We supply equipment to greenhouse tomato growers, and their staff still spray by hand in wet, narrow rows.
We need a self-driving spraying robot that runs on the heating pipes between the rows.

1. Run on two 50 mm pipes at 550 mm centres, wet and up to 80 °C. In the rows they stand on supports; their ends lie on the concrete aisle.
2. Change rows unaided on a 2.5 m aisle, following the 50 mm magnetic tape already laid there.
3. Carry 290 kg of spray liquid and keep it mixed.
4. Spray both sides at 10 bar, from 0.6 to 2.4 m high. Leaves begin 450 mm from the path's centre.
5. Travel at 0.67 m/s.
6. Use 24 V, with no more than 1,300 W of motors in all, and do two hours of ordinary work on a charge.
7. In the row, stay within 900 mm wide, 2.2 m long and 2.6 m high. Weigh no more than 650 kg full, for the sake of the pipe supports.
8. People work nearby. Full and on wet pipes, it must stop from top speed within 0.6 m. Anything low that projects at an end must bear a foot of 800 N.
9. With flat batteries, one person must be able to free it and push it out.
10. Growers must be able to drain it and scrub the liquid container by hand. Wetted parts must stand crop chemicals.
11. We expect to sell 40 a year, at a middle price: growers compare it with wages, but a breakdown in spraying season loses the customer.

We are a small farm-machinery firm with our own machining, fabrication, painting and assembly. Regular suppliers do castings, plastic and rubber mouldings, extrusions, springs, forgings, printed parts, electronics and surface treatment.

**Design reasoning**

## What the brief fixes

A first estimate puts the empty robot at 250 kg. Adding up its groups gives about 291 kg, so I size on that: 291 + 290 = 581 kg, or 5.7 kN.

With 3% rolling drag (171 N) and a start at 0.3 m/s² (174 N), it needs 345 N of push. On wet pipe I assume a friction of 0.25. Grip, not motor power, is therefore the hard limit.

## Pipe, floor and a 2.5 m aisle

| Choice | Taken | Rejected | What decides |
|---|---|---|---|
| Two surfaces | 160 mm pipe tread and 250 mm floor wheel on one shaft | Retracting wheels | They must lift 5.7 kN by over 45 mm at every row |
| Driven axle | Mid-length | At one end | Turning circle 2.2 m against about 3.2 m |
| Motor | Along the row, with a chain | In line with the shaft | Two 245 mm motors need 490 mm; the traction wheels leave 480 |
| Spray | Twelve fixed nozzles | One travelling pair | It must sweep 1.5 m per 0.3 m of travel: 3.4 m/s |
| Tank | Welded sheet | Moulded plastic | A large mould serves only 40 a year |

The pipe treads reach down to 45 mm above floor level. A 50 mm pipe end on the aisle thus lifts floor wheels and castors 5 mm clear, and the change of surface needs no mechanism. The floor tyre's inner face passes 20 mm outside the pipe.

Nylon wheels with hollow treads guide the robot at both ends. On the aisle, four castors and the floor wheels carry it. Springs lock the castors straight in the row; unlocked, they swing out to 880 mm overall.

## Keeping the middle wheels on the pipe

With three axles on one pipe, the middle one must be sprung. Each drive sits on an arm that pivots 300 mm from the shaft, with 16 mm of travel up and 21 mm down at the wheel.

The spring is compressed by 110 mm at 3.9 N/mm: 430 N. Its lever gives 430 × 410/300 = 588 N at the wheel, and the module's own weight brings that to about 710 N. The ring nut adjusts this by 27 N each way.

The spring is long and soft for the sake of braking: at full droop it still leaves 560 N on the wheel, where one of 6.6 N/mm would leave 450. At full bump it is 58 mm long, against 41 when solid.

Two wheels grip with 2 × 710 × 0.25 = 355 N, against the 345 N needed. But the pipe pushes on them 162 mm below the arms' pivot, and one way this lifts them: when starting toward the console, or braking away from it. Each wheel then bears 710 × 300/(300 + 0.25 × 162) = 626 N, and the two grip 313 N, for a wet start at 0.24 m/s². A stronger spring would take weight off the guide wheels when the tank is empty, so I accept the slower start, since the brief sets no rate for it; the controller must be set to it.

## Drive torque and structure

- **Motor:** 1.27 N·m × 25 × 0.9 × 18/12 = 43 N·m, rated 42 after chain loss. On the floor wheel, 345 N × 0.125 m / 2 = 22 N·m per side.
- **Speed:** 3,000 rpm / 25 × 12/18 = 80 rpm, which is 0.67 m/s on the 160 mm tread. The controller holds the floor wheels to the same speed.
- **Shaft:** 830 N at full bump, 140 mm outside the bearing, gives 76 MPa of bending in 25 mm C45.
- **Chain:** 42 N·m at 36.6 mm radius pulls 1.15 kN, and twice that at peak torque.
- **Frame:** half the full weight spread over the 1,320 mm between axles gives 470 N·m per rail. At a rivet-nut hole, that is about 165 MPa in 40 × 40 × 2 tube of S235, which yields at 235. Fatigue at these holes and at the shaft's keyseats is still to be worked out.

## Liquid from tank to leaf

The tank stands over the batteries, pump and manifold, which keeps hose runs short. Two baffles make three cells. Each has a stirring jet and a 236 mm opening above it.

The pump gives 18 L/min at 10 bar. Twelve nozzles take 12 and three jets 5.1; the regulator returns the rest.

Nozzles stand every 300 mm from 710 to 2,210 mm. Each turns on a spindle between two O-rings, so pressure does not push it off. A wave washer holds its aim.

## Materials and processes for 40 a year

| Pieces | Material | Process | What it asks of the shape |
|---|---|---|---|
| Frame, cradle | S235 square tube | Saw, drill, weld, powder coat | Square ends, vents in closed tubes |
| Swing arms, brackets | S235 plate | Laser, fold, weld | Open bends |
| Deck, cabinet shell, console hood | DC01 sheet | Laser, fold, coat | One thickness, 1.5 mm |
| Chassis covers, bay panels, door | Aluminium 5052 | Laser; fold where needed | Screws reachable from outside |
| Tank, risers, mast post | Stainless 304 | Laser, fold or saw, TIG | Accessible seams |
| Tank lid | Stainless 304 | Spin | Round shape |
| Shafts, axles | C45 | Turn, cut keyseats | Centres in both ends |
| Guide wheels | PA6 | Turn, broach | Groove and bore in one chucking |
| Manifold, bumper guides | Acetal | Saw or laser, drill | Straight holes |
| Nozzle stems | Brass, plated | Turn, mill, ream | Round blank |
| Mast | 6063-T6 | Extruded profile, sawn | Constant section |
| Bumper strip | EPDM | Extruded profile, cut | Constant section |

Motors, bearings, chains, drive wheels, castors, pump, valves, sensors, batteries and controls are bought. The traction tyre is a 100 °C grade, because the pipes run hot.

## People, power and cables

A radar at each end slows the robot within 2 m and stops it within 0.8 m. A 60 mm bumper backs this up at each end; with a radar alone, a touch at the console end would stop nothing. The mushroom button, bumpers and leading radar all cut the drives and apply the brakes.

The cabinet's open door lies on two 10 mm rubber feet, 12 mm above the bumper at that end. On the chassis edge alone, it would strike the bar.

Two 12 V, 100 Ah batteries hold 2.4 kWh. Cables lie on two shelves beside the frame rails and hang in a bend to each arm. Suction hose is 24 mm outside, pressure hose 15 mm.

## Building and servicing it

1. Weld and coat the frame; weld the tank and test it for leaks.
2. Build both drive modules on the bench, then hang them on one pin.
3. Fit axles, castors and sensors, then the deck with its pump, the covers and bumpers.
4. Fit manifold, cradle and tank, and slide the batteries in from the left.
5. Add cabinet, console and mast, then cables and hoses.

With the robot jacked up and a side cover off, the drive wheels slide off their shaft. With the chain guard off too, a key reaches the motor's screws.

## Check against the brief

| Need | Verdict |
|---|---|
| 1 Pipes | Gauge met. Climbing onto a square pipe end is missed until it has a ramp: when full, rising 5 mm takes 0.37 of the end axle's load of some 1.8 kN, or 0.67 kN, which is more than the drive wheels grip in the wet. So the robot must come with a ramp for every pipe end, still to be drawn, which rises 5 mm in 100, for 90 N. With 171 N of drag that makes 261 N, against 313 N of grip toward the console; the climb and the ramps' hold on the pipes are to be tested. The traction tyres are a 100 °C grade, but hot water can break polyurethane down: the supplier must confirm a grade for wet pipes at 80 °C. Its life there and the nylon guide wheels' wear are to be tested. Wet start to be tested: toward the console, 313 N of grip against 345 N, so it gains only 0.24 m/s², and only 242 N with both arms at full droop |
| 2 Aisle | Turning circle met, 2.2 m, if the pipe ends and ramps reach no more than 0.45 m into the aisle. Changing rows is missed where a wall stands at the aisle's edge: the radars' 0.8 m stop field reaches past it, which halts the robot. At creep, but only once the leading end is over the aisle, the radars must switch to a shorter stop field; its reach and a safe way to switch it are still to be worked out. Tape following is to be tested |
| 3 Liquid | 290 L fits in about 296 L, with only some 12 mm of air. Splash at the lid's breather and mixing to be tested |
| 4 Spray | Nozzle axes at 30° reach 0.46 to 2.46 m at the leaves; coverage, and the pressure left at the nozzles, to be tested |
| 5 Speed | Met, 0.67 m/s |
| 6 Power | Met, 1,250 W of motors at 24 V. Two hours to be tested; a mean below 650 W uses 1.3 kWh |
| 7 Size | Met: 788 mm wide, 2,080 long, 2,362 high |
| 7 Mass | To be weighed; 581 kg estimated |
| 8 Stopping | Met only with the help of rolling drag, and to be tested in the wet: at the worst place, with both arms at full droop and the console end behind, braking cuts the 560 N on each wheel to 485. Then 2 × 485 × 0.25 = 242 N gives 0.54 m of braking, and 0.11 m of delay makes it 0.65 m, rolling drag not counted. It takes 24 N of drag, of the 171 N reckoned, to make it 0.6 m. With 450 N on each wheel before braking, not 560, it would be 0.78 m. On level pipes, 0.42 m of braking and 0.11 m of delay make 0.53 m, to be tested |
| 8 Foot | To be tested: at the front edge of the bar's end, 800 N puts 900 N on one rod and 162 MPa in it, where 304 yields at 190. The bar's wall under the rod's screw is the weak spot, so it is 3 mm thick, for four times the strength of 1.5 mm. The open cabinet door misses this need: it lies low and reaches 0.36 m past the bar, and 800 N at its edge gives some 600 MPa in its flanges, three times what 5052 bears. It must be stiffened or open another way |
| 9 Pushing | A lever frees the brakes and pins free the castors; effort to be tested, 171 N plus gear drag |
| 10 Cleaning | The farthest floor corner is about 620 mm from the neck's mouth; reach to be tried. Full draining is missed: the flat floor will keep a puddle, so it must fall to the drain; the slope is to be worked out and must leave room for 290 L |
| 10 Chemicals | To be tested, above all on the brass stems and regulator |
| 11 Price | Not costed: a priced parts list must be set against growers' wages. Nor is it shown to last a season without a breakdown; the lives of chain, bearings and pump are still to be worked out |

Filling the tank adds no load to the drive wheels, so grip is poorest for its job when the robot is full.

The model that follows has neither the ramps, the shorter radar field, the sloping tank floor nor a cabinet door that bears a foot yet. Before release:

1. Draw the ramps and try them.
2. Settle the radar fields.
3. Reshape the tank floor.
4. Stiffen the cabinet door or change its hinge.

design.py (build123d, millimetres) builds the pieces and their assembly, and ends with product, the parts list, where each made piece names the folder of its shop programs. Its other words: bodies: what moves as one, the first standing still; joins: how the copies of a body hold; joints: a tree, each at 0 in the pose drawn; stops: copies that meet at the end of a range; couples: gears, screws, belts and cables; rolls: how it runs on the floor; springs: their two ends; cables: drawn only; order: each copy with the way it comes from, and how far; show: about six seconds of the product at work; along: threaded on before the wire is fixed; carries: the load of its use; yearly: how many are made in a year; spec: the ratings, loads, sizes and flows of such a product; drives: what moves each axis; tools: tool points with their payload. Part 1 of 5:

FILE: design.py
"""Pipe-rail spraying robot for greenhouse rows: x across the row, y along it with the console at -y, z up from the aisle floor."""
import math
from functools import cache

from build123d import *


# ---------------------------------------------------------------- sizes
CLEAR = {3: 3.4, 4: 4.5, 5: 5.5, 6: 6.6, 8: 9, 10: 11}  # clearance holes
TAPPING_PILOT, VENT = 3.3, 6
RIVET_NUT = {4: (6, 10), 6: (9, 12), 8: (11, 14)}  # hole, length
CLINCH = {4: (5.4, 7.9, 2), 6: (8.7, 11, 4)}  # hole, body, height
CLINCH_HOLE, STANDOFF_HOLE = CLINCH[6][0], {3: 4.2, 5: 7.1}
G34, G38, M10F, M22F, M19F = (26.44, 1.814), (16.66, 1.337), (10, 1), (22, 1), (19, 1)  # threads: diameter, pitch
SHEET, BEND_R = 1.5, 1.5
SHIM, WIDE_WASHER = 1.6, 18  # thickness of M6 and M8 washers; ISO 7093 M6
DRILL_POINT = 0.5 / math.tan(math.radians(59))  # its length in diameters
GROMMET_HOLE, GROMMET_RIM, LEAD_HOLE, ENTRY_HOLE, BACK_ENTRY_HOLE = 50, 54, 14, 63, 40

# chassis
WIDTH, LENGTH, DECK, SKIRT, DECK_R = 780, 1760, 280, 205, 3
COVER_LAP, COVER_SCREW_Y, COVER_SCREW_Z = 40, 858, (110, 220)
DECK_LIP, DECK_TAB_Y, DECK_TAB_Z = 40, 800, 90  # the deck's side flanges, which reach lower at both ends
SIDE_T, SIDE_LIP, SIDE_TOP, ARCH = 2, 12, 275, (190, 35, 30)  # an arch lets a castor swing out: long, high, radius
SIDE_SCREWS = [(s * y, z) for s in (-1, 1) for y, z in ((200, 258), (630, 258), (820, 258), (820, 110))]
CHASSIS_PLATE, CHASSIS_PLATE_Z, PLATE_T = (400, 90, 8), 175, 2
HOOP_X, HOOP_Y, HOOP_R, HOOP_D, HOOP_TOP = 300, 420, 64, 12, 342

# ladder frame
TUBE, TUBE_WALL = 40, 2
FRAME_TOP = DECK - SHEET
FRAME_Z, FRAME_UNDER = FRAME_TOP - TUBE / 2, FRAME_TOP - TUBE
RAIL_X, END_Y, FRAME_HALF = 185, 856, 383
OUTRIGGER_X, DECK_SCREW_X = RAIL_X + TUBE / 2, 370

# running gear
# In a row the pipes stand on supports, so the floor wheels and castors hang free. Where their ends lie on the aisle, they lift all six 5 clear of it.
GAUGE, AXLE_Z, IDLER_Y, PIPE_D, PIPE_LIFT = 550, 125, 660, 50, 5  # the idlers stand clear of the castors' swing
TREAD_D = 2 * (AXLE_Z - PIPE_D + PIPE_LIFT)
FLANGE_D, RAIL_WHEEL_W, GROOVE_R = TREAD_D + 30, 70, 35  # hollow tread for 50 mm heating pipes
RAIL_WHEEL_X = (GAUGE - RAIL_WHEEL_W) / 2
TYRE_D, TYRE_W, RIM_D, TRACTION_RIM_D, HUB_D, HUB_LENGTH = 2 * AXLE_Z, 50, 220, TREAD_D - 24, 50, 60
HUB_X, HUB_HOLES, HUB_HOLE_D, HUB_HOLE_R = RAIL_WHEEL_X + RAIL_WHEEL_W, 6, 46, 64
SHAFT_D, SEAT_D, COLLAR_D, END_TAP = 25, 24.98, 30, 20
KEY_W, KEY_H, KEY_SEAT, LONG_KEY, SHORT_KEY = 8, 7, 4, 50, 25  # DIN 6885
KEYWAY_TO = SHAFT_D / 2 + 3.3
BLOCK_H, BLOCK_BOLTS, BLOCK_BASE, BLOCK_RING = 36.5, 105, (140, 38, 15), (-14, 20)  # UCP205
BLOCK_SLOT, BLOCK_WASHER = (19, 13), (20, 10.5, 2)  # an ISO 7089 M10 washer bridges each slot in a UCP205's feet
BLOCK_Z, INNER_BLOCK_X, OUTER_BLOCK_X = AXLE_Z + BLOCK_H, 60, 205
PAD_BOLTS = [(x, s * BLOCK_BOLTS / 2) for x in (INNER_BLOCK_X, OUTER_BLOCK_X) for s in (-1, 1)]
SHAFT_START, SHAFT_END = INNER_BLOCK_X - BLOCK_RING[1] - 2, HUB_X + HUB_LENGTH
WASHER_D, WASHER_T, END_DRAW = 35, 4, 1  # a drive shaft ends short of its hub, so that the end screw clamps the metal hubs
END_PLAY = 0.3  # an idler axle ends proud of its nylon wheel, so that the end screw clamps steel only
HANGER_L, HANGER_T, WELD_NUT, WELD_NUT_HOLE = 170, 5, (17, 8), 12.5  # DIN 929 M10: the hole takes the nut's pilot, which isn't drawn
CASTOR_X, CASTOR_Y, CASTOR_D, CASTOR_W, CASTOR_H, CASTOR_TRAIL, CROWN_R = 340, 480, 100, 40, 128, 50, 45
CASTOR_PLATE, CASTOR_BOLTS, CASTOR_FOOT_T, CASTOR_PLUG = (90, 76), (66, 52), 8, (45, -9)

# right drive module; the left one is its mirror image
PITCH, SHAFT_TEETH, MOTOR_TEETH, SPAN_LINKS, ROLLER_D, TOOTH_W, CHAIN_W = 12.7, 18, 12, 16, 8.5, 7.2, 17  # ISO 606 08B-1
SHAFT_R, MOTOR_R = (PITCH / 2 / math.sin(math.pi / teeth) for teeth in (SHAFT_TEETH, MOTOR_TEETH))
MOTOR_Y = PITCH / 2 + math.sqrt((PITCH * SPAN_LINKS) ** 2 - (SHAFT_R * math.cos(math.pi / SHAFT_TEETH) - MOTOR_R) ** 2)
SPROCKET_X, SPROCKET_L, SHAFT_HUB_D, MOTOR_HUB_D = 132, 28, 48, 36
MOTOR_X, MOTOR_L, MOTOR_FLANGE, MOTOR_BOLTS, MOTOR_PILOT, MOTOR_SHAFT_D, TENSION = 108, 275, 92, 76, 50, 20, 12  # a key passes the chain to each bolt
MOTOR_SINK, MOTOR_PLUGS = 42, (-22, 0, 22)  # the motor lies along the row, this far behind its flange; plugs for power, encoder and brake
RELEASE_SINK, RELEASE_STOP = MOTOR_SINK + 50, 185  # where the brake's Bowden cable ends, from the flange and from the output shaft
PAD_T, MOTOR_PLATE_T, MOTOR_PLATE_W = 12, 6, 130
JACK_LUG, JACK_Z, JACK_L = (18, 24, 8), 95, 30  # a screw in this lug pushes the motor along its slots
ARM_X, ARM_Y, ARM_T, ARM_HIGH, ARM_LOW, ARM_TAPER_Y = (24, 232), (-150, 325), 3, 55, 36, 150
ARM_BUMP, ARM_DROOP = 3, 4  # degrees: 16 and 21 at the wheel
ARM_Z, BOX_Y, BOX_H, BOX_T = BLOCK_Z + PAD_T, (0, 268), 45, 2
PIVOT_Y, PIVOT_Z, PIVOT_TUBE_D, PIVOT_TUBE_WALL, PIVOT_PROUD = 300, 207, 30, 3.5, 3
PIN_D, BUSH_D, BUSH_L, BUSH_SEAT, BUSH_RIM, LUG_T, LUG_PLAY = 20, 24, 20, 22, 2, 6, 0.5
PIVOT_TUBE_X = (ARM_X[0] - PIVOT_PROUD, ARM_X[1] + PIVOT_PROUD)
LUG_X = (PIVOT_TUBE_X[0] - BUSH_RIM - LUG_PLAY - LUG_T, PIVOT_TUBE_X[1] + BUSH_RIM + LUG_PLAY)  # where each lug begins
PIN_L = 2 * (LUG_X[1] + LUG_T)  # one pin carries both arms
SPRING_Y, POST_D, POST_NECK, POST_SLOT, SPRING_RIB, SPRING_HOLE = -110, 32, 16, (31, 18), (74, 42), 66  # the rib swings a little along the post
M36F, POST_THREAD, TOMMY_ANGLES = (36, 1.5), (7, 34), (0, 180, 270)  # the thread, from the frame down; holes for a hook spanner
SPRING_SEAT, SEAT_DROP, SEAT_SPIGOT, TOMMY = (64, 12), 12, (46, 3), (6, 7)  # the seat screws 5 up or down, for 27 N at the wheel
RIB_Z, SEAT_Z = ARM_Z - SPRING_RIB[1], FRAME_UNDER - SEAT_DROP - SPRING_SEAT[1]
# 3.9 N/mm, set for the empty robot: each drive wheel bears 710 N (560 at full droop, 830 at full bump), and the four guide wheels keep half of its weight
ARM_SPRING = {"wire": 4.5, "outer": 58, "active_coils": 7, "free_length": 190, "fitted_length": SEAT_Z - RIB_Z - ARM_T}
POST_SHOULDER, POST_L = (round(FRAME_UNDER - PIVOT_Z + (PIVOT_Y - SPRING_Y + d / 2) * math.tan(swing) + (PIVOT_Z - z) / math.cos(swing), 1)
                         for d, z, swing in ((POST_D, RIB_Z + ARM_T, math.radians(-ARM_BUMP)), (WASHER_D, RIB_Z, math.radians(ARM_DROOP))))
GUARD_X, GUARD_Y, GUARD_Z, GUARD_EAR = (120, 168), (-50, 266), 78, 21
GUARD_SCREWS = [(sum(GUARD_X) / 2, GUARD_Y[0] - 13), (sum(GUARD_X) / 2, GUARD_Y[1] + 13)]
CROSS_Y = [-520, SPRING_Y, -SPRING_Y, PIVOT_Y, 520]

# cable shelves under the outriggers, which keep the cables off the wheels
SHELF_X, SHELF_L, SHELF_T, SHELF_DROP, SHELF_SCREW_X = (246, 317), 1440, 3, 10, 252
SHELF_Z, SHELF_SCREW_Y = FRAME_UNDER - SHELF_DROP - SHELF_T, (-CASTOR_Y, CASTOR_Y, -HOOP_Y, HOOP_Y)

# sensors and bumper
SENSOR_Z, SENSOR_H, SENSOR_GRIP, SENSOR_SCREWS = 95, 25, 20, 40  # a guide sensor's face passes 70 over the tape
RAIL_GAP = 15  # from a rail sensor's face to the pipe that the robot runs on
RAIL_SENSOR_Z = AXLE_Z - TREAD_D / 2 + RAIL_GAP + SENSOR_H
RADAR, RADAR_Z, RADAR_GRIP, RADAR_PLUG_X, RADAR_WINDOW = (100, 60, 20), CHASSIS_PLATE_Z, 15, 40, (110, 66)  # radar sees through mist, and through the acrylic chassis plate
BRACKET_W, BRACKET_T, BRACKET_FOOT = 60, 5, 55
SENSOR_Y = END_Y - 34
BUMPER_W, BUMPER_TUBE, BUMPER_WALL, BUMPER_ROD_X, BUMPER_GAP, BUMPER_STROKE = 700, 30, 3, 280, 100, 60  # full and on wet pipes, it stops from its creep of 0.15 m/s in 41
# A foot of 800 N over one rod gives 130 MPa in the rod, and 2.7 kN on its outer guide, half on each screw
ROD_D, ROD_SHANK, ROD_HOLE, GUIDE_SLOT = 25, 20, 30, (30.5, 20.5)  # the slots lie level, so that one end of the bar can go right in alone
GUIDE_SHIFT = {-1: 1.5, 1: (GUIDE_SLOT[0] - GUIDE_SLOT[1]) / 2}  # the outer guides stand outward: the inner ends of their slots hold the bar sideways
GUIDE_W, GUIDE_Z, GUIDE_T, GUIDE_SCREWS = 90, (-54, 19), 15, 64  # from the slot's middle; a screw on each side of it
BUMPER_SPRING = {"wire": 2.2, "outer": 32, "active_coils": 9, "free_length": 135, "fitted_length": BUMPER_GAP}
FLAG_W, FLAG_REACH, SWITCH_T, SWITCH_NOSE, SWITCH_PLUG, SWITCH_SCREWS = 28, 17, 7, 26, 10, 18
SWITCH_DROP = FLAG_REACH + 1 + SWITCH_NOSE  # the flag rests 1 over the switch, which drops out within 10 of stroke
BUFFER_OUTLINE = [(0, -14), (9, -14), (15, -7), (15, 7), (9, 14), (0, 14)]
BUFFER_HOLLOW = [(3, -11), (7.5, -11), (12, -6), (12, 6), (7.5, 11), (3, 11)]

# tank and cradle
BODY_W = 410  # cabinet, console and tank
TANK_Y, TANK_Z, TANK_SLOPE, TANK_T, TANK_R, TANK_LIP = (-630, 700), (540, 1095), 70, 1.5, 3, 30
TANK_HALF, TANK_H, BAFFLE_T = BODY_W / 2 - TANK_T, TANK_Z[1] - TANK_Z[0], 1
NECK_D, NECK_H, LID_D, LID_H, LID_T, LID_TOP, LID_R, LID_VENT = 250, 34, 268, 28, 1, 1135, 5, 6
LID_SEAL_T, BAYONETS, BAYONET_PIN, BAYONET_Z, LID_TWIST = 5, (90, 210, 330), (6, 7), 1121, 12  # the foam is squeezed to 3.5
NECK_BORE = NECK_D - 14
LID_LUG = (32, 10, 5)  # long, high, thick
CRADLE_TUBE, CRADLE_WALL, CRADLE_FOOT = 30, 1.5, (50, 72, 5)
TANK_SHIM = (20, 24, 3)  # fills the gap between the tank's skirt and the cradle at each screw
CRADLE_HALF = TANK_HALF - TANK_SHIM[2]
CRADLE_X, CRADLE_Z = CRADLE_HALF - CRADLE_TUBE / 2, TANK_Z[0] - CRADLE_TUBE / 2
LEG_Y, FOOT_BOLT, FOOT_WAYS = [-595 + 420 * k for k in range(4)], 32, (1, -1, 1, -1)  # the middle feet point away from the batteries, the outer ones toward them
TANK_SCREW_Y = [y + s * 60 for y, s in zip(LEG_Y, (1, 1, -1, -1))]
BAY_Z, BAY_Y, BAY_SCREW_Z = (288, 508), (TANK_Y[0], LEG_Y[-1] + CRADLE_TUBE / 2), (315, 480)
PANEL_NUT_Y, PANEL_SEAM = CRADLE_TUBE / 4, 1  # two panels can meet on one leg
BOSS_D, BOSS_L, BOSS_SPIGOT = 38, 20, 32
DRAIN, DRAIN_Z, DRAIN_X = (140, -380), 484, 194

# bay
BATTERY, BATTERY_Y, BATTERY_GAP, TRAY_H, TRAY_PLAY = (306, 168, 208), 35, 8, 28, 0.5  # group 27
TRAY_SCREW_X, TERMINAL, POST_H, BATTERY_EAVE = 120, (120, -55), 12, 2
CONNECTOR, CONNECTOR_POLES, CONNECTOR_SCREWS = (48, 26, 115), 24, 68
CONNECTORS = [(CONNECTOR_POLES / 2 - TERMINAL[0], BATTERY_Y + s * 225) for s in (-1, 1)]
HOLD_W, HOLD_T, HOLD_BOLTS, HOLD_LIP, HOLD_PAD, HOLD_GAP, CUSHION = 120, 3, 80, 22, 6, 4, (220, 20, 12)  # the pad is squeezed into the gap
BATTERY_TOP = DECK + SHEET + BATTERY[2]
PUMP_Y, PUMP_Z, MOUNT_H = 376, 368, 20
PUMP_FEET = [(x, PUMP_Y + y) for x in (-120, 40) for y in (-38, 38)]
MANIFOLD, MANIFOLD_Y, MANIFOLD_BACK, GALLERY_Z, GALLERY_D, PORT_DEPTH = (190, 55, 50), 622, 20, 27, 11, 12
PORT_X = [44 * (k - 1.5) for k in range(4)]  # stirring, left, right, inlet
MANIFOLD_SCREWS = [(x, -25) for x in (-44, 44)]
OUTLET, LEVEL_AT, STIR_RETURN, BYPASS_RETURN = (-60, 535), (20, 470), (-158, MANIFOLD_Y), (120, MANIFOLD_Y)
AGITATOR_Y, SPARGE_Y, SPARGE_LIFT = (-400, 35, 470), (-430, 645), 8  # one jet in each of the tank's three cells
MANHOLE_Y, MANHOLE_D, MANHOLE_R, MANHOLE_SCREWS = AGITATOR_Y[::2], 284, 132, 8  # a flat cover over each end cell; the neck serves the middle one
MANHOLE_NUT = (13, 3.5, 15)  # head across and high, body; the heads stop the foam
BAY_GROMMET, RADIO_LEAD = (-125, 470), (36, 784)
HOSE_Z = DECK + MANIFOLD[2] + 25

# mast
MAST_Y, MAST_W, MAST_D, MAST_WALL, MAST_Z = 800, 60, 30, 2, (520, 2355)
SLOT, SLOT_LIP, SLOT_ROOM, SLOT_NUT_T, MAST_BACK = 8.4, 2, (17, 12), 8, 9
CHANNEL_W, CHANNEL_D, CHANNEL_T, CHANNEL_TOP = 155, 50, 2, 1293
MAST_FOOT, FOOT_T, MAST_FOOT_BOLTS = (184, 140), 6, 100
MAST_FOOT_Y = END_Y - MAST_FOOT_BOLTS / 2
MAST_BOLT_Z = (560, 820, 1080)
NOZZLE_Z, NOZZLE_REACH = [710 + 300 * k for k in range(6)], 125
RISER, RISER_WALL, RISER_X, RISER_Z, RISER_CAP_T = 20, 1.5, 17, (540, 2360), 2
RISER_Y = MAST_Y + MAST_D + RISER / 2
CLAMP_Z, CLAMP_T = (560, 1160, 1760, 2340), 5
NIPPLE_D, NIPPLE_L, NIPPLE_SPIGOT = 17, 16, 12
EYE_D, EYE_W, STEM_D, STEM_L, STEM_BORE, STEM_THREAD = 26, 18, 10, 75, 6.5, 10
NOZZLE_Y = RISER_Y + RISER / 2 + NIPPLE_L + EYE_W / 2
# A stem turns on two O-rings of a welded spindle. A wave washer gives its friction, about 1.5 N m; the nut is tight on a shoulder
SWIVEL_D, SWIVEL_PLAY, SWIVEL_BORE, SWIVEL_PORT, SWIVEL_STEP, STUD_L, EYE_LEAD_IN = 12, 0.05, 4, 3.5, 10, 10.5, 0.5
O_RING, O_GROOVE, O_SPACING, SWIVEL_WAIST = (9, 1.5), (9.6, 2), 11, 5  # bore and cord; root and width: 20% of squeeze
WAVE_WASHER, WAVE_GAP, LOCKNUT = (20, 10.5, 0.5), 0.7, (10, 5.2, 7)  # DIN 137 M10; ISO 7040 M6
NOZZLE_AIM, EYE_TAIL = 30, 11  # the working aim; a stem that is knocked swings on until it lies on its neighbour's eye
RADIO, RADIO_Z, RADIO_SCREWS = (104, 44, 150), 1212, [(x, z) for x in (-42, 42) for z in (-55, 55)]
RADIO_GROOVES = [(4, z) for z in (-16, 6)]

# cabinet, door and console
CABINET_Y, HOOD_Z, JAMB, JAMB_RETURN, CABINET_FLOOR_T = (-820, -640), 893, 40, 22, 4
CONSOLE_SEAL, CONSOLE_STANDOFF = (10, 5), 5  # the standoffs stop the foam at 3.5
CABINET_TOP = HOOD_Z - CONSOLE_STANDOFF
HATCH, CONSOLE_HATCH, HATCH_Y = (386, 100, 5), (350, 130, 5), -725  # they let in the backplate and the screen's clamp
CONSOLE_SCREWS = [(x, HATCH_Y + y) for x in (-186, 186) for y in (-61, 61)]
CABINET_BOLTS = [(s * RAIL_X, y) for s in (-1, 1) for y in (-762, -688)]
FLOOR_ENTRIES, BACK_ENTRY_Z = {s: (s * 100, -748) for s in (-1, 1)}, 318
CHARGE_AT, BRAKE_AT = (-765, 700), (-715, 628)  # y, z in the right wall
BRAKE_BASE, BRAKE_TIP, BRAKE_BOSS, BRAKE_SCREWS = ((-120, -18), 40, 18), (72, 33), (-66, 22), (-105, -30)  # from the lever's pivot
DOOR_Z, DOOR_D, DOOR_T, DOOR_GAP, DOOR_PIVOT, PIVOT_ACCESS = (290, 885), 20, 2, SHIM, (-807, 304), 13
OPENING_W, OPENING_Z, OPENING_R, SILL_Z, SILL_DEPTH = 268, (346, 838), 10, 318, 12  # the door's foot swings under the sill
DOOR_SEAL_W, DOOR_SEAL_WALL = 18, 1.5  # hollow, 24 high when free; the door meets it square, with about 60 N
DOOR_HALF = BODY_W / 2 - JAMB - DOOR_GAP
DOOR_REST, DOOR_REST_AT = (20, 20, 10), (130, -862)  # two feet on the deck keep the open door 12 above the front bumper
DOOR_PLATE, DOOR_PLATE_Z, LOCK_Z, BUFFERS = (400, 105, 3), 572, 823, [(s * 130, 868) for s in (-1, 1)]
LOCK_L, CAM_T, CAM_LAP, CAM_SQUARE = JAMB_RETURN + SHEET + 0.2, 3, 9, 7
CAM_REACH = OPENING_Z[1] + CAM_LAP - LOCK_Z
CONSOLE_FRONT, CONSOLE_EDGE, CONSOLE_SLOPE = -825, 987, 16
CONSOLE_PEAK = CONSOLE_EDGE + (CABINET_Y[1] - CONSOLE_FRONT) * math.tan(math.radians(CONSOLE_SLOPE))
CHEEK_T, CHEEK_LAP, CHEEK_PROUD, CHEEK_PLAY = 4, 26, 3, 1
CONSOLE_W = BODY_W + 2 * CHEEK_PLAY
GRIP_D, GRIP_AT, THUMB_X, THUMB_W, THUMB_Z = 40, (-870, 923), 37, 28, (902, 971)
THUMB_SCREW_Z, THUMB_LEAD_Z, THUMB_D = (915, 958), 936, 62
SCREEN, SCREEN_BODY, SCREEN_AT = (164, 116, 5), (150, 102, 32), (-96, 92)
SCREEN_DRAW = 1  # the clamp's web stands off the screen's back; its screws spring it home, and so hold the bezel's seal on the hood
SCREEN_CLAMP_DROP = SCREEN_BODY[2] + SCREEN_DRAW + SHEET
BUTTON_X, BUTTON_V, BUTTON_HOLE = (26, 92, 160), 88, 22.3  # IEC 60947-5-1 panel holes

# backplate, as x and z
BACKPLATE_W, BACKPLATE_Z, BACKPLATE_T, STANDOFF_L = 370, (350, 836), 3, 12
BACKPLATE_Y = CABINET_Y[1] - STANDOFF_L - BACKPLATE_T
BACKPLATE_SCREWS = [(x, z) for x in (-120, 120) for z in (363, 822)]
DRIVERS, DRIVER_SCREWS = [(x, 455) for x in (-115, 0, 115)], 124  # left drive, pump, right drive
CONTACTOR_AT, FUSE_AT, FOOT_SCREWS = (-130, 600), (-50, 600), 76
FUSE_STUDS = [(-22, -20), (0, -20), (22, -20), (0, 20)]  # three drivers, supply
BOARD, BOARD_T, BOARD_AT, BOARD_SCREWS, BOARD_LIFT = (120, 80), 1.6, (90, 610), (110, 70), 7
BOARD_OUTPUTS, BOARD_SUPPLY, BOARD_INPUTS, BOARD_PLUG_ROW = (-40, -20, 0, 20, 40), -42, 10, 33  # brake, three valves, brake
DIN_Z, DIN_L, DIN_SCREW_X = 760, 350, 166  # EN 60715 rail 35 x 7.5
DIN_UNITS = {"Isolator": (-135, 36, 85, 68), "Fuse terminals": (-85, 50, 70, 50), "Safety relay": (-30, 45, 100, 75), "PLC": (70, 130, 90, 65),
             "Charge relay": (148, 18, 85, 66)}  # x, width, height, depth

FASCIA = Plane((0, CONSOLE_FRONT, CONSOLE_EDGE), (1, 0, 0), (0, -math.sin(math.radians(CONSOLE_SLOPE)), math.cos(math.radians(CONSOLE_SLOPE))))
HOLD_NUTS = [(s * RAIL_X, BATTERY_Y + t * HOLD_BOLTS / 2) for s in (-1, 1) for t in (-1, 1)]
CRADLE_NUTS = [(s * RAIL_X, y + t * FOOT_BOLT) for s in (-1, 1) for y, t in zip(LEG_Y, FOOT_WAYS)]
FRAME_NUTS = CRADLE_NUTS + CABINET_BOLTS + HOLD_NUTS
MAST_NUTS = [(x * MAST_FOOT_BOLTS / 2, MAST_FOOT_Y + y * MAST_FOOT_BOLTS / 2) for x in (-1, 1) for y in (-1, 1)]
DECK_SCREWS = [(s * DECK_SCREW_X, y) for s in (-1, 1) for y in (-CASTOR_Y, PIVOT_Y, CASTOR_Y)]
HOOP_LEGS = [(s * HOOP_X + leg, t * HOOP_Y) for s in (-1, 1) for t in (-1, 1) for leg in (-HOOP_R, HOOP_R)]
TRAY_SCREWS = [(s * TRAY_SCREW_X, BATTERY_Y) for s in (-1, 1)]
CONNECTOR_NUTS = [(x + s * CONNECTOR_SCREWS / 2, y) for x, y in CONNECTORS for s in (-1, 1)]
DECK_NUTS = TRAY_SCREWS + CONNECTOR_NUTS + [(x, MANIFOLD_Y + y) for x, y in MANIFOLD_SCREWS]
PANEL_SCREWS = ([(x, z + s * DRIVER_SCREWS / 2) for x, z in DRIVERS for s in (-1, 1)]
                + [(x, z + s * FOOT_SCREWS / 2) for x, z in (CONTACTOR_AT, FUSE_AT) for s in (-1, 1)])
DIN_SCREWS = [(s * DIN_SCREW_X, DIN_Z) for s in (-1, 1)]
BOARD_POSTS = [(BOARD_AT[0] + x * BOARD_SCREWS[0] / 2, BOARD_AT[1] + z * BOARD_SCREWS[1] / 2) for x in (-1, 1) for z in (-1, 1)]

# ---------------------------------------------------------------- features
ADD, CUT = Mode.ADD, Mode.SUBTRACT
WAYS = {"X": (1, 0, 0), "Y": (0, 1, 0), "Z": (0, 0, 1)}
CENTRE = [(0, 0)]


def about(size, middle=0):
    return middle - size / 2, middle + size / 2


def corners(width, height):
    return [(x, y) for x in about(width) for y in about(height)]


def across(axis, level):
    """The sketch plane square to an axis: it reads y, z for X; x, z for Y; x, y for Z."""
    return {"X": Plane.YZ.offset(level), "Y": Plane.XZ.offset(-level), "Z": Plane.XY.offset(level)}[axis]


def pull(sketch, axis, span, mode=ADD):
    extrude(across(axis, span[0]) * sketch, span[1] - span[0], WAYS[axis], mode=mode)


def rectangle(width, height, r=0, at=CENTRE):
    with BuildSketch() as shape:
        with Locations(*at):
            RectangleRounded(width, height, r) if r else Rectangle(width, height)
    return shape.sketch


def circle(d, at=CENTRE):
    with BuildSketch() as shape:
        with Locations(*at):
            Circle(d / 2)
    return shape.sketch


def slot(length, width, at=CENTRE, angle=0):
    with BuildSketch() as shape:
        with Locations(*at):
            SlotOverall(length, width, rotation=angle)
    return shape.sketch


def hexagon(flats):
    with BuildSketch() as shape:
        RegularPolygon(flats / 2, 6, major_radius=False)
    return shape.sketch


def outline(points):
    """A polygon; a third number rounds that corner."""
    if sum(a[0] * b[1] - b[0] * a[1] for a, b in zip(points, points[1:] + points[:1])) < 0:
        points = points[::-1]
    with BuildSketch() as shape:
        Polygon(*[p[:2] for p in points], align=None)
        for x, y, r in (p for p in points if len(p) > 2):
            fillet(shape.vertices().sort_by_distance((x, y, 0))[0], r)
    return shape.sketch


def folded(points, t=SHEET, r=BEND_R):
    """The section of a folded sheet: points run along one face, and the metal lies to their left."""
    points = [Vector(p) for p in points]
    runs = [(b - a).normalized() for a, b in zip(points, points[1:])]
    near, far = [], []
    for p, a, b in zip(points, runs[:1] + runs, runs + runs[-1:]):
        q, turn = p + Vector(-a.Y - b.Y, a.X + b.X) * (t / (1 + a.dot(b))), a.cross(b).Z
        radii = [(), ()] if abs(turn) < 1e-9 else [(r + t,), (r,)] if turn > 0 else [(r,), (r + t,)]
        near.append((p.X, p.Y, *radii[0]))
        far.append((q.X, q.Y, *radii[1]))
    return outline(near + far[::-1])


def channel(width, depth, t=SHEET, r=BEND_R):
    """A folded U by its outside sizes, its web on the first axis and its legs up."""
    return folded([(-width / 2, depth), (-width / 2, 0), (width / 2, 0), (width / 2, depth)], t, r)


def block(x, y, z, r=0, mode=ADD):
    pull(rectangle(x[1] - x[0], y[1] - y[0], r, [(sum(x) / 2, sum(y) / 2)]), "Z", z, mode)


def rounds(axis, d, span, at=CENTRE):
    pull(circle(d, at), axis, span)


def holes(axis, d, span, at=CENTRE):
    pull(circle(d, at), axis, span, CUT)


def square_tube(axis, span, size=TUBE, wall=TUBE_WALL):
    pull(rectangle(size, size, 2 * wall), axis, span)
    pull(rectangle(size - 2 * wall, size - 2 * wall, wall), axis, span, CUT)


def turned(profile, mode=ADD):
    """Revolves radius, z points about Z."""
    revolve(Plane.XZ * outline(profile), Axis.Z, mode=mode)


def sleeve(d, bore, length, edge=0.5):
    return [(bore / 2 + edge, 0), (d / 2 - edge, 0), (d / 2, edge), (d / 2, length - edge), (d / 2 - edge, length),
            (bore / 2 + edge, length), (bore / 2, length - edge), (bore / 2, edge)]


def tap_drill(d):
    return {4: 3.3, 5: 4.2, 6: 5, 8: 6.8, 10: 8.5}[d]


def end_tap(z, way, depth=END_TAP, d=8):
    """A blind thread in the end face at z, running in along way, with its drill's point."""
    core = tap_drill(d) / 2
    turned([(0, z), (d / 2, z), (d / 2, z + way * depth), (core, z + way * depth), (core, z + way * (depth + 4)),
            (0, z + way * (depth + 4 + DRILL_POINT * 2 * core))], CUT)


def keyseat(z, length, d=SEAT_D, width=KEY_W, depth=KEY_SEAT):
    pull(slot(length, width, [(0, z)], 90), "X", (d / 2 - depth, d), CUT)


def keyway(span, width=KEY_W, to=KEYWAY_TO):
    block((0, to), about(width), span, mode=CUT)


TOP_WALL, UNDER_WALL = (TUBE / 2 - TUBE_WALL, TUBE / 2), (-TUBE / 2, TUBE_WALL - TUBE / 2)


# ---------------------------------------------------------------- frame
def make_frame_rail():
    with BuildPart() as part:
        square_tube("Y", about(2 * END_Y - TUBE))
        holes("Z", RIVET_NUT[8][0], TOP_WALL, [(0, y) for x, y in FRAME_NUTS if x > 0])
    return part.part


def end_tube():
    """Carries a bumper's rods and guides; its outer side is +y."""
    square_tube("X", about(2 * FRAME_HALF))
    holes("Y", ROD_HOLE, about(TUBE), [(s * (BUMPER_ROD_X + GUIDE_SHIFT[-1]), 0) for s in (-1, 1)])
    for wall, shift in zip((UNDER_WALL, TOP_WALL), GUIDE_SHIFT.values()):
        holes("Y", RIVET_NUT[8][0], wall, [(s * x, 0) for s in (-1, 1) for x in about(GUIDE_SCREWS, BUMPER_ROD_X + shift)])


def make_front_tube():
    with BuildPart() as part:
        end_tube()
    return part.part


def make_rear_tube():
    with BuildPart() as part:
        end_tube()
        holes("Z", RIVET_NUT[8][0], TOP_WALL, [(x, 0) for x in about(MAST_FOOT_BOLTS)])
    return part.part


def make_cross_tube():
    with BuildPart() as part:
        square_tube("X", about(2 * RAIL_X - TUBE))
        holes("Z", VENT, UNDER_WALL, [(x, 0) for x in about(200)])
    return part.part


def make_mast_cross_tube():
    with BuildPart() as part:
        square_tube("X", about(2 * RAIL_X - TUBE))
        holes("Z", RIVET_NUT[8][0], TOP_WALL, [(x, 0) for x in about(MAST_FOOT_BOLTS)])
    return part.part


def make_outrigger():
    with BuildPart() as part:
        square_tube("X", (0, FRAME_HALF - OUTRIGGER_X))
        holes("Z", TAPPING_PILOT, TOP_WALL, [(DECK_SCREW_X - OUTRIGGER_X, 0)])
        holes("Z", RIVET_NUT[6][0], UNDER_WALL, [(SHELF_SCREW_X - OUTRIGGER_X, 0)])
    return part.part


def make_hoop_outrigger():
    legs = [(x, 0) for x in about(2 * HOOP_R, HOOP_X - OUTRIGGER_X)]
    with BuildPart() as part:
        square_tube("X", (0, FRAME_HALF - OUTRIGGER_X))
        holes("Z", HOOP_D + 1.5, TOP_WALL, legs)
        holes("Z", CLEAR[8], UNDER_WALL, legs)
        holes("Z", RIVET_NUT[6][0], UNDER_WALL, [(SHELF_SCREW_X - OUTRIGGER_X, 0)])
    return part.part


def make_cable_shelf():
    with BuildPart() as part:
        block(SHELF_X, about(SHELF_L), (0, SHELF_T), 8)
        holes("Z", CLEAR[6], (0, SHELF_T), [(SHELF_SCREW_X, y) for y in SHELF_SCREW_Y])
        pull(slot(10, 4, [(sum(SHELF_X) / 2 + x, y) for x in (-20, 0, 25) for y in range(-700, 701, 200)], 90), "Z", (0, SHELF_T), CUT)  # for cable ties
    return part.part


def make_castor_post():
    with BuildPart() as part:
        square_tube("Z", (0, FRAME_UNDER - CASTOR_H - CASTOR_FOOT_T))
    return part.part


def make_castor_foot():
    with BuildPart() as part:
        pull(rectangle(*CASTOR_PLATE, 6), "Z", (0, CASTOR_FOOT_T))
        holes("Z", 8, (0, CASTOR_FOOT_T), corners(*CASTOR_BOLTS))
        holes("Z", 10, (0, CASTOR_FOOT_T))  # drains the post
    return part.part


def make_hanger():
    with BuildPart() as part:
        pull(channel(HANGER_L, FRAME_UNDER - BLOCK_Z, HANGER_T, HANGER_T), "X", about(BLOCK_BASE[1]))
        holes("Z", WELD_NUT_HOLE, (0, HANGER_T), [(0, y) for y in about(BLOCK_BOLTS)])
    return part.part


def make_pivot_lug():
    rise = FRAME_UNDER - PIVOT_Z
    with BuildPart() as part:
        pull(rectangle(TUBE, rise, at=[(0, rise / 2)]), "Z", (0, LUG_T))
        rounds("Z", TUBE, (0, LUG_T))
        holes("Z", PIN_D + 0.3, (0, LUG_T))
    return part.part


SPRING_POST = [(0, 0), (M36F[0] / 2, 0), (M36F[0] / 2, POST_THREAD[1]), (POST_D / 2, POST_THREAD[1] + 2), (POST_D / 2, POST_SHOULDER), (POST_NECK / 2, POST_SHOULDER),
               (POST_NECK / 2, POST_L - 0.5), (POST_NECK / 2 - 0.5, POST_L), (0, POST_L)]


def make_spring_post():
    with BuildPart() as part:
        turned(SPRING_POST)
        end_tap(POST_L, -1)
    return part.part


SEAT_H = SPRING_SEAT[1] + SEAT_SPIGOT[1]
SEAT_PROFILE = [(M36F[0] / 2, 0), (SPRING_SEAT[0] / 2 - 0.5, 0), (SPRING_SEAT[0] / 2, 0.5), (SPRING_SEAT[0] / 2, SPRING_SEAT[1]), (SEAT_SPIGOT[0] / 2, SPRING_SEAT[1]),
                (SEAT_SPIGOT[0] / 2, SEAT_H - 1), (SEAT_SPIGOT[0] / 2 - 1, SEAT_H), (M36F[0] / 2, SEAT_H)]


def make_spring_seat():
    """A ring nut that sets the spring: a hook spanner turns it, and a set screw locks it."""
    r, middle = SPRING_SEAT[0] / 2, [(0, SPRING_SEAT[1] / 2)]
    with BuildPart() as part:
        turned(SEAT_PROFILE)
        holes("Y", 6, (0, r), middle)
        with Locations(*[Rot(0, 0, angle) * Pos(r, *middle[0]) * Rot(0, 90, 0) for angle in TOMMY_ANGLES]):
            Hole(TOMMY[0] / 2, TOMMY[1])
    return part.part


def sensor_angle(level):
    """An angle that hangs from the frame, with the sensor's seat at this level."""
    pull(folded([(-BRACKET_FOOT, 0), (0, 0), (0, FRAME_UNDER - level)], BRACKET_T, BRACKET_T), "X", about(BRACKET_W))
    holes("Z", 5, (0, BRACKET_T), [(x, SENSOR_Y - END_Y) for x in about(SENSOR_SCREWS)])


def make_sensor_bracket():
    with BuildPart() as part:
        sensor_angle(SENSOR_Z)
        holes("Y", 5, (-BRACKET_T, 0), [(x, RADAR_Z - SENSOR_Z) for x in about(SENSOR_SCREWS)])
    return part.part


def make_rail_sensor_bracket():
    with BuildPart() as part:
        sensor_angle(RAIL_SENSOR_Z)
    return part.part


# ---------------------------------------------------------------- deck and covers
def make_deck():
    half, top, low = WIDTH / 2 - SHEET, (-SHEET, 0), DECK_TAB_Z - DECK
    with BuildPart() as part:
        pull(folded([(half, low), (half, 0), (-half, 0), (-half, low)], r=DECK_R), "Y", about(LENGTH - 2 * (SHEET + BEND_R)))
        pull(outline([(-DECK_TAB_Y, low), (DECK_TAB_Y, low), (DECK_TAB_Y, -DECK_LIP, 10), (-DECK_TAB_Y, -DECK_LIP, 10)]), "X", about(WIDTH), CUT)
        holes("Z", CLEAR[8], top, FRAME_NUTS + MAST_NUTS)
        holes("Z", CLEAR[4], top, DECK_SCREWS)
        holes("Z", HOOP_D + 2, top, HOOP_LEGS)
        holes("Z", CLINCH_HOLE, top, DECK_NUTS)
        holes("Z", CLEAR[6], top, PUMP_FEET)
        holes("Z", GROMMET_HOLE, top, [BAY_GROMMET])
        holes("Z", ENTRY_HOLE + 7, top, list(FLOOR_ENTRIES.values()))
        holes("Z", LEAD_HOLE, top, [RADIO_LEAD])
        holes("X", TAPPING_PILOT, about(WIDTH), [(s * COVER_SCREW_Y, z - DECK) for s in (-1, 1) for z in COVER_SCREW_Z])
        holes("X", CLINCH_HOLE, about(WIDTH), [(y, z - DECK) for y, z in SIDE_SCREWS])
    return part.part


def make_side_cover():
    (length, high, r), low = ARCH, -SKIRT
    with BuildPart() as part:
        pull(folded([(-SIDE_LIP, low), (0, low), (0, SIDE_TOP - DECK)], SIDE_T, SIDE_T), "Y", about(LENGTH - 2 * COVER_LAP - 2))
        pull(rectangle(length, 2 * high, r, [(s * CASTOR_Y, low) for s in (-1, 1)]), "X", (-SIDE_LIP, 0), CUT)
        holes("X", CLEAR[6], (-SIDE_T, 0), [(y, z - DECK) for y, z in SIDE_SCREWS])
    return part.part


def make_end_cover():
    with BuildPart() as part:
        pull(channel(WIDTH, COVER_LAP), "Z", (-SKIRT, 0))
        holes("X", CLEAR[4], about(WIDTH), [(LENGTH / 2 - COVER_SCREW_Y, z - DECK) for z in COVER_SCREW_Z])
        pull(rectangle(*RADAR_WINDOW, 4, [(0, RADAR_Z - DECK)]), "Y", (0, SHEET), CUT)
        notches = [(s * (BUMPER_ROD_X + GUIDE_SHIFT[1]), 0) for s in (-1, 1)]
        pull(rectangle(GUIDE_W + 3, 2 * (DECK - FRAME_Z - GUIDE_Z[0]) + 3, 3, notches), "Y", (0, SHEET), CUT)
    return part.part


def make_chassis_plate():
    with BuildPart() as part:
        pull(rectangle(*CHASSIS_PLATE), "Z", (0, PLATE_T))
    return part.part


HOOP_LEG, HOOP_TAP = HOOP_TOP - HOOP_D / 2 - HOOP_R - FRAME_UNDER - TUBE_WALL, 17


def make_hoop():
    with BuildPart() as part:
        with BuildLine(Plane.XZ):
            Line((-HOOP_R, 0), (-HOOP_R, HOOP_LEG))
            ThreePointArc((-HOOP_R, HOOP_LEG), (0, HOOP_LEG + HOOP_R), (HOOP_R, HOOP_LEG))
            Line((HOOP_R, HOOP_LEG), (HOOP_R, 0))
        sweep(circle(HOOP_D, [(-HOOP_R, 0)]))
        holes("Z", 8, (0, HOOP_TAP), [(-HOOP_R, 0), (HOOP_R, 0)])
        holes("Z", tap_drill(8), (0, HOOP_TAP + 4), [(-HOOP_R, 0), (HOOP_R, 0)])
    return part.part


# ---------------------------------------------------------------- drive modules and idlers
def make_swing_arm():
    middle = sum(ARM_X) / 2
    with BuildPart() as part:
        pull(Pos(middle, 0) * channel(ARM_X[1] - ARM_X[0], ARM_HIGH, ARM_T, ARM_T), "Y", ARM_Y)
        pull(outline([(ARM_Y[0], ARM_LOW), (ARM_TAPER_Y, ARM_HIGH), (ARM_Y[0], ARM_HIGH)]), "X", ARM_X, CUT)
        holes("X", PIVOT_TUBE_D + 0.3, ARM_X, [(PIVOT_Y, PIVOT_Z - ARM_Z)])
        holes("Z", SPRING_HOLE, (0, ARM_T), [(RAIL_X, SPRING_Y)])
        holes("Z", RIVET_NUT[6][0], (0, ARM_T), GUARD_SCREWS)
        holes("Z", CLEAR[10], (0, ARM_T), PAD_BOLTS)  # room for the tips of the bearings' bolts
        holes("Z", 70, (0, ARM_T), [(middle - 55, y) for y in (120, 220)])  # lighten and drain
    return part.part


def make_left_swing_arm():
    with BuildPart() as part:
        add(make_swing_arm())
        mirror(about=Plane.YZ, mode=Mode.REPLACE)
    return part.part


def make_arm_box():
    """Closes the arm against the twist of the overhung wheels."""
    (a, b), inside, clip = BOX_Y, (ARM_X[0] + ARM_T, ARM_X[1] - ARM_T), 2 * ARM_T
    with BuildPart() as part:
        pull(folded([(b, ARM_T), (b, BOX_H), (a, BOX_H), (a, ARM_T)], BOX_T, BOX_T), "X", inside)
        for x, s in zip(inside, (1, -1)):
            pull(outline([(x, ARM_T), (x + s * clip, ARM_T), (x, ARM_T + clip)]), "Y", BOX_Y, CUT)
    return part.part


def make_spring_rib():
    """A trough under the arm: the spring stands in it, and the post's shoulder and washer stop it."""
    with BuildPart() as part:
        pull(channel(*SPRING_RIB, ARM_T, ARM_T), "X", (ARM_X[0] + 2 * ARM_T, ARM_X[1] - 2 * ARM_T))
        pull(slot(*POST_SLOT, [(RAIL_X, 0)], 90), "Z", (0, ARM_T), CUT)
    return part.part


def make_gate_plate():
    """Shuts the guard's gate above the shaft."""
    high = ARM_Z - AXLE_Z - COLLAR_D / 2 - 2
    with BuildPart() as part:
        pull(outline([(-25, 0), (25, 0), (25, -high, 4), (-25, -high, 4)]), "X", about(ARM_T))
    return part.part


def make_pivot_tube():
    length, bore = PIVOT_TUBE_X[1] - PIVOT_TUBE_X[0], PIVOT_TUBE_D - 2 * PIVOT_TUBE_WALL
    with BuildPart() as part:
        rounds("Z", PIVOT_TUBE_D, (0, length))
        holes("Z", bore, (0, length))
        for z, way in ((0, 1), (length, -1)):
            floor = z + way * BUSH_SEAT
            turned([(0, z), (BUSH_D / 2, z), (BUSH_D / 2, floor), (0, floor + way * DRILL_POINT * BUSH_D)], CUT)
    return part.part


def flanged(d, bore, length, rim_d, rim_t):
    return [(bore / 2 + 0.5, 0), (rim_d / 2, 0), (rim_d / 2, rim_t), (d / 2, rim_t), (d / 2, length - 1), (d / 2 - 0.4, length), (bore / 2, length), (bore / 2, 0.5)]


PIVOT_BUSH = flanged(BUSH_D + 0.05, PIN_D, BUSH_RIM + BUSH_L, PIVOT_TUBE_D, BUSH_RIM)  # the lugs shut its rim in


def make_pivot_bush():
    with BuildPart() as part:
        turned(PIVOT_BUSH)
    return part.part


def stepped(*steps, edge=0.5):
    """A shaft's profile from (diameter, z where it ends) steps, chamfered at both ends."""
    points, z = [], 0
    for d, to in steps:
        points += [(d / 2, z), (d / 2, to)]
        z = to
    first, last = points[0][0], points[-1][0]
    return [(0, 0), (first - edge, 0), (first, edge), *points[1:-1], (last, z - edge), (last - edge, z), (0, z)]


PIVOT_PIN = stepped((PIN_D - 0.08, PIN_L), edge=1)


def make_pivot_pin():
    with BuildPart() as part:
        turned(PIVOT_PIN)
        end_tap(0, 1)
        end_tap(PIN_L, -1)
    return part.part


def make_bearing_pad():
    with BuildPart() as part:
        pull(rectangle(BLOCK_BASE[1], BLOCK_BASE[0], 6), "Z", (0, PAD_T))
        holes("Z", 10, (0, PAD_T), [(0, y) for y in about(BLOCK_BOLTS)])
    return part.part


def make_motor_plate():
    half, top, low = MOTOR_PLATE_W / 2, ARM_Z - AXLE_Z, -MOTOR_FLANGE / 2 - 3
    with BuildPart() as part:
        pull(outline([(-half, low, 8), (half, low, 8), (half, top), (-half, top)]), "Z", (0, MOTOR_PLATE_T))
        pull(slot(MOTOR_PILOT + 0.5 + TENSION, MOTOR_PILOT + 0.5), "Z", (0, MOTOR_PLATE_T), CUT)
        pull(slot(CLEAR[8] + TENSION, CLEAR[8], corners(MOTOR_BOLTS, MOTOR_BOLTS)), "Z", (0, MOTOR_PLATE_T), CUT)  # chain tension
    return part.part


def make_jack_lug():
    with BuildPart() as part:
        pull(rectangle(*JACK_LUG[:2]), "Z", (0, JACK_LUG[2]))
        holes("Z", 6, (0, JACK_LUG[2]))
    return part.part


def make_chain_guard():
    (a, b), low = GUARD_Y, GUARD_Z - ARM_Z
    with BuildPart() as part:
        pull(folded([(a - GUARD_EAR, -SHEET), (a, -SHEET), (a, low), (b, low), (b, -SHEET), (b + GUARD_EAR, -SHEET)]), "X", GUARD_X)
        holes("Z", CLEAR[6], (-SHEET, 0), GUARD_SCREWS)
    return part.part


def guard_cheek(end, shaft_d):
    """A side wall with a gate for the shaft, open toward the arm."""
    low, top = GUARD_Z - AXLE_Z, ARM_Z - AXLE_Z - 2
    pull(outline([(GUARD_Y[0], low, SHEET + BEND_R), (end, low, SHEET + BEND_R), (end, top), (GUARD_Y[0], top)]), "X", (0, SHEET))
    pull(slot(2 * top + shaft_d + 4, shaft_d + 4, [(0, top)], 90), "X", (0, SHEET), CUT)


def make_inner_guard():  # the motor plate closes the rest
    with BuildPart() as part:
        guard_cheek(MOTOR_Y - MOTOR_PLATE_W / 2, SHAFT_D)
    return part.part


def make_outer_guard():
    with BuildPart() as part:
        guard_cheek(GUARD_Y[1], COLLAR_D)
    return part.part


SHAFT_L = SHAFT_END - END_DRAW - SHAFT_START
DRIVE_SHAFT = stepped((SEAT_D, SPROCKET_X + SPROCKET_L - SHAFT_START), (COLLAR_D, OUTER_BLOCK_X + BLOCK_RING[0] - SHAFT_START), (SEAT_D, SHAFT_L), edge=1)
DRIVE_KEYS = [(SPROCKET_X + SPROCKET_L / 2 - 1, SHORT_KEY), (GAUGE / 2, LONG_KEY), (HUB_X + HUB_LENGTH / 2 - 1, LONG_KEY)]  # x, length


def make_drive_shaft():
    with BuildPart() as part:
        turned(DRIVE_SHAFT)
        end_tap(SHAFT_L, -1)
        end_tap(0, 1)  # takes a puller, and the lathe's centre
        for x, length in DRIVE_KEYS:
            keyseat(x - SHAFT_START, length)
    return part.part


AXLE_L = 2 * (HUB_X + END_PLAY)
AXLE_SEAT = AXLE_L / 2 - RAIL_X - BLOCK_RING[0]
IDLER_AXLE = stepped((SEAT_D, AXLE_SEAT), (COLLAR_D, AXLE_L - AXLE_SEAT), (SEAT_D, AXLE_L), edge=1)


def make_idler_axle():
    with BuildPart() as part:
        turned(IDLER_AXLE)
        end_tap(0, 1)
        end_tap(AXLE_L, -1)
        for z in about(GAUGE, AXLE_L / 2):
            keyseat(z, LONG_KEY)
    return part.part


DRIVE_SPACER, IDLER_SPACER = (sleeve(34, SHAFT_D + 0.2, RAIL_WHEEL_X - x - BLOCK_RING[1]) for x in (OUTER_BLOCK_X, RAIL_X))


def make_drive_spacer():
    with BuildPart() as part:
        turned(DRIVE_SPACER)
    return part.part


def make_idler_spacer():
    with BuildPart() as part:
        turned(IDLER_SPACER)
    return part.part


def make_end_washer():
    with BuildPart() as part:
        rounds("Z", WASHER_D, (0, WASHER_T))
        holes("Z", CLEAR[8], (0, WASHER_T))
    return part.part


RAIL_WHEEL = sleeve(FLANGE_D, SHAFT_D, RAIL_WHEEL_W, 1)


def make_rail_wheel():
    with BuildPart() as part:
        turned(RAIL_WHEEL)
        revolve(Plane.XZ * circle(2 * GROOVE_R, [(TREAD_D / 2 + GROOVE_R, RAIL_WHEEL_W / 2)]), Axis.Z, mode=CUT)
        keyway((0, RAIL_WHEEL_W))
    return part.part


RIM_Z = (HUB_LENGTH - TYRE_W, HUB_LENGTH)

def wheel_centre(rim_d, length):
    """A bought wheel's cast centre: keyed hub, web and rim."""
    hub, rim, (a, b), (c, d) = HUB_D / 2, rim_d / 2, RIM_Z, about(8, sum(RIM_Z) / 2)
    turned([(SHAFT_D / 2 + 1, 0), (hub, 0), (hub, c, 4), (rim - 5, c, 4), (rim - 5, a), (rim, a), (rim, b), (rim - 5, b), (rim - 5, d, 4), (hub, d, 4), (hub, length),
            (SHAFT_D / 2, length), (SHAFT_D / 2, 1)])
    keyway((0, length))


def tread(rim_d, d):
    turned([(rim_d / 2, RIM_Z[0]), (d / 2, RIM_Z[0] + 1, 4), (d / 2, RIM_Z[1] - 1, 4), (rim_d / 2, RIM_Z[1])])


def make_wheel_hub():
    with BuildPart() as part:
        wheel_centre(RIM_D, HUB_LENGTH)
        with PolarLocations(HUB_HOLE_R, HUB_HOLES, 30):
            Hole(HUB_HOLE_D / 2)
    return part.part


def make_tyre():
    with BuildPart() as part:
        tread(RIM_D, TYRE_D)
    return part.part


def make_traction_hub():
    with BuildPart() as part:
        wheel_centre(TRACTION_RIM_D, RAIL_WHEEL_W)
    return part.part


def make_traction_tyre():  # it drives and brakes on the pipe; the hollow idlers guide
    with BuildPart() as part:
        tread(TRACTION_RIM_D, TREAD_D)
    return part.part


def coil(spring):
    rounds("Z", spring["outer"], (0, spring["fitted_length"]))
    holes("Z", spring["outer"] - 2 * spring["wire"], (0, spring["fitted_length"]))


def make_arm_spring():
    with BuildPart() as part:
        coil(ARM_SPRING)
    return part.part


def make_pillow_block():
    length, width, high = BLOCK_BASE
    with BuildPart() as part:
        block((BLOCK_H - high, BLOCK_H), about(length), about(width))
        pull(outline([(BLOCK_H - high, -40), (BLOCK_H - high, 40), (0, 34), (0, -34)]), "Z", about(24))
        rounds("Z", 68, about(24))
        holes("Z", 34.2, about(width))
        pull(slot(*BLOCK_SLOT, [(y, 0) for y in about(BLOCK_BOLTS)]), "X", (0, BLOCK_H), CUT)
    return part.part


SET_SCREW_Z = BLOCK_RING[1] - 4


def make_bearing_insert():
    with BuildPart() as part:
        turned(sleeve(34, SHAFT_D, BLOCK_RING[1] - BLOCK_RING[0], 0.4))
        holes("X", 6, (-17, 0), [(0, SET_SCREW_Z - BLOCK_RING[0])])
    return part.part


def sprocket(count, pitch_r, first_gap, hub_d, bore, key_width, key_to):
    with BuildSketch() as teeth:
        Circle(pitch_r + 2.2)
        with PolarLocations(pitch_r, count, first_gap):
            Circle(ROLLER_D / 2 + 0.03, mode=CUT)
            Polygon((-1.5, -3.9), (4, -6.7), (4, 6.7), (-1.5, 3.9), align=None, mode=CUT)
    pull(teeth.sketch, "Z", (0, TOOTH_W))
    rounds("Z", hub_d, (TOOTH_W, SPROCKET_L))
    holes("Z", bore, (0, SPROCKET_L))
    keyway((0, SPROCKET_L), key_width, key_to)
    holes("X", 6, (-hub_d / 2, 0), [(0, SPROCKET_L - 8)])


def make_shaft_sprocket():
    with BuildPart() as part:
        sprocket(SHAFT_TEETH, SHAFT_R, 180 / SHAFT_TEETH, SHAFT_HUB_D, SHAFT_D, KEY_W, KEYWAY_TO)
    return part.part


def make_motor_sprocket():
    with BuildPart() as part:
        sprocket(MOTOR_TEETH, MOTOR_R, 0, MOTOR_HUB_D, MOTOR_SHAFT_D, 6, MOTOR_SHAFT_D / 2 + 2.8)
    return part.part


def make_chain():
    large = [Vector(0, SHAFT_R).rotate(Axis.Z, 360 / SHAFT_TEETH * (k - 0.5)) for k in range(SHAFT_TEETH // 2 + 2)]
    small = [Vector(MOTOR_Y, 0) + Vector(0, -MOTOR_R).rotate(Axis.Z, 360 / MOTOR_TEETH * k) for k in range(MOTOR_TEETH // 2 + 1)]
    strands = [a + (b - a) * (k / SPAN_LINKS) for a, b in ((large[-1], small[0]), (small[-1], large[0])) for k in range(1, SPAN_LINKS)]
    pins = [(p.X, p.Y) for p in large + small + strands]
    path = outline(pins[:len(large + small)])
    with BuildSketch() as plates:
        offset(path, 4, kind=Kind.INTERSECTION, mode=ADD)
        offset(path, -4, kind=Kind.INTERSECTION, mode=CUT)
        with Locations(*pins):
            Circle(5.8)
    with BuildPart() as part:
        rounds("X", ROLLER_D, about(7.8), pins)
        pull(plates.sketch, "X", (3.9, 7))
        pull(plates.sketch, "X", (-7, -3.9))
        rounds("X", 4.45, about(CHAIN_W), pins)
    return part.part


def make_gearmotor():
    """Its output shaft is Z, and its motor lies toward -y; turned over, it serves the other side."""
    axis, release = [(0, -MOTOR_SINK)], -RELEASE_SINK
    with BuildPart() as part:
        pull(rectangle(MOTOR_FLANGE, MOTOR_FLANGE, 8), "Z", (-14, 0))
        rounds("Z", MOTOR_PILOT, (0, 3))
        pull(rectangle(80, 80, 10), "Z", (-2 * MOTOR_SINK, -14))  # bevel stage
        rounds("Y", 76, (-95, -30), axis)  # planetary stage
        pull(rectangle(80, 80, 10, axis), "Y", (-200, -95))  # motor
        rounds("Y", 76, (-245, -200), axis)  # brake
        block(about(8), (-231, -219), (release - 6, -MOTOR_SINK), 2)  # its hand release, the wire, and the stop for the wire's sleeve
        rounds("Y", 2.5, (-219, -RELEASE_STOP), [(0, release)])
        block(about(12), (-RELEASE_STOP - 8, -RELEASE_STOP), (release - 6, -MOTOR_SINK), 2)
        rounds("Y", 68, (10 - MOTOR_L, -245), axis)  # encoder
        rounds("Y", 16, (-MOTOR_L, 10 - MOTOR_L), [(0, z - MOTOR_SINK) for z in MOTOR_PLUGS])
        holes("Z", MOTOR_SHAFT_D + 0.1, (-30, 3))
        holes("Z", 8, (-14, 0), corners(MOTOR_BOLTS, MOTOR_BOLTS))
    return part.part


MOTOR_KEY_Z = SPROCKET_X + SPROCKET_L / 2 - MOTOR_X


def make_gearmotor_shaft():
    with BuildPart() as part:
        rounds("Z", MOTOR_SHAFT_D, (-30, SPROCKET_X + SPROCKET_L - MOTOR_X))
        chamfer(part.edges().filter_by(GeomType.CIRCLE).sort_by(Axis.Z)[-1], 0.5)
        keyseat(MOTOR_KEY_Z, SHORT_KEY, MOTOR_SHAFT_D, 6, 3.5)
    return part.part


@cache
def make_key(width, height, length):
    with BuildPart() as part:
        pull(slot(length, width, angle=90), "X", (0, height))
    return part.part


def make_castor_plate():
    with BuildPart() as part:
        pull(rectangle(*CASTOR_PLATE, 6), "Z", (-4, 0))
        rounds("Z", 66, (-14, -4))  # holds the direction lock
        rounds("X", 8, (-CASTOR_PLUG[0], 0), [(0, CASTOR_PLUG[1])])  # its M8 plug
        rounds("X", 5, (0, CASTOR_PLUG[0]), [(0, CASTOR_PLUG[1])])  # its pull pin, which a finger reaches through the arch
        rounds("X", 9, (CASTOR_PLUG[0] - 4, CASTOR_PLUG[0]), [(0, CASTOR_PLUG[1])])
        rounds("Z", 14, (-24, -14))
        holes("Z", CLEAR[8], (-4, 0), corners(*CASTOR_BOLTS))
    return part.part


CASTOR_AXLE = (-CASTOR_TRAIL, CASTOR_D / 2 - CASTOR_H)


def make_castor_fork():
    y, z = CASTOR_AXLE
    with BuildPart() as part:
        pull(outline([(22, -20), (-24, -20), (y - 15, z + 6, 8), (y - 6, z - 16, 8), (y + 16, z - 9, 8)]), "X", about(CASTOR_W + 8))
        block(about(CASTOR_W + 1), about(2 * CASTOR_D), (-CASTOR_H, -26), mode=CUT)
        rounds("Z", 66, (-24, -14))
        holes("Z", 14.1, (-26, -14))
        rounds("X", 12, about(CASTOR_W + 11), [CASTOR_AXLE])
    return part.part


def make_castor_wheel():  # crowned, so that it swings round without scrubbing
    r, w = CASTOR_D / 2, CASTOR_W / 2
    section = outline([(6.05, -w), (14, -w), (16, 3 - w), (34, 3 - w), (36, -w), (r + 1, -w), (r + 1, w), (36, w), (34, w - 3), (16, w - 3), (14, w), (6.05, w)])
    with BuildPart() as part:
        revolve(Plane.XZ * (section & circle(2 * CROWN_R, [(r - CROWN_R, 0)])), Axis.Z)
    return part.part
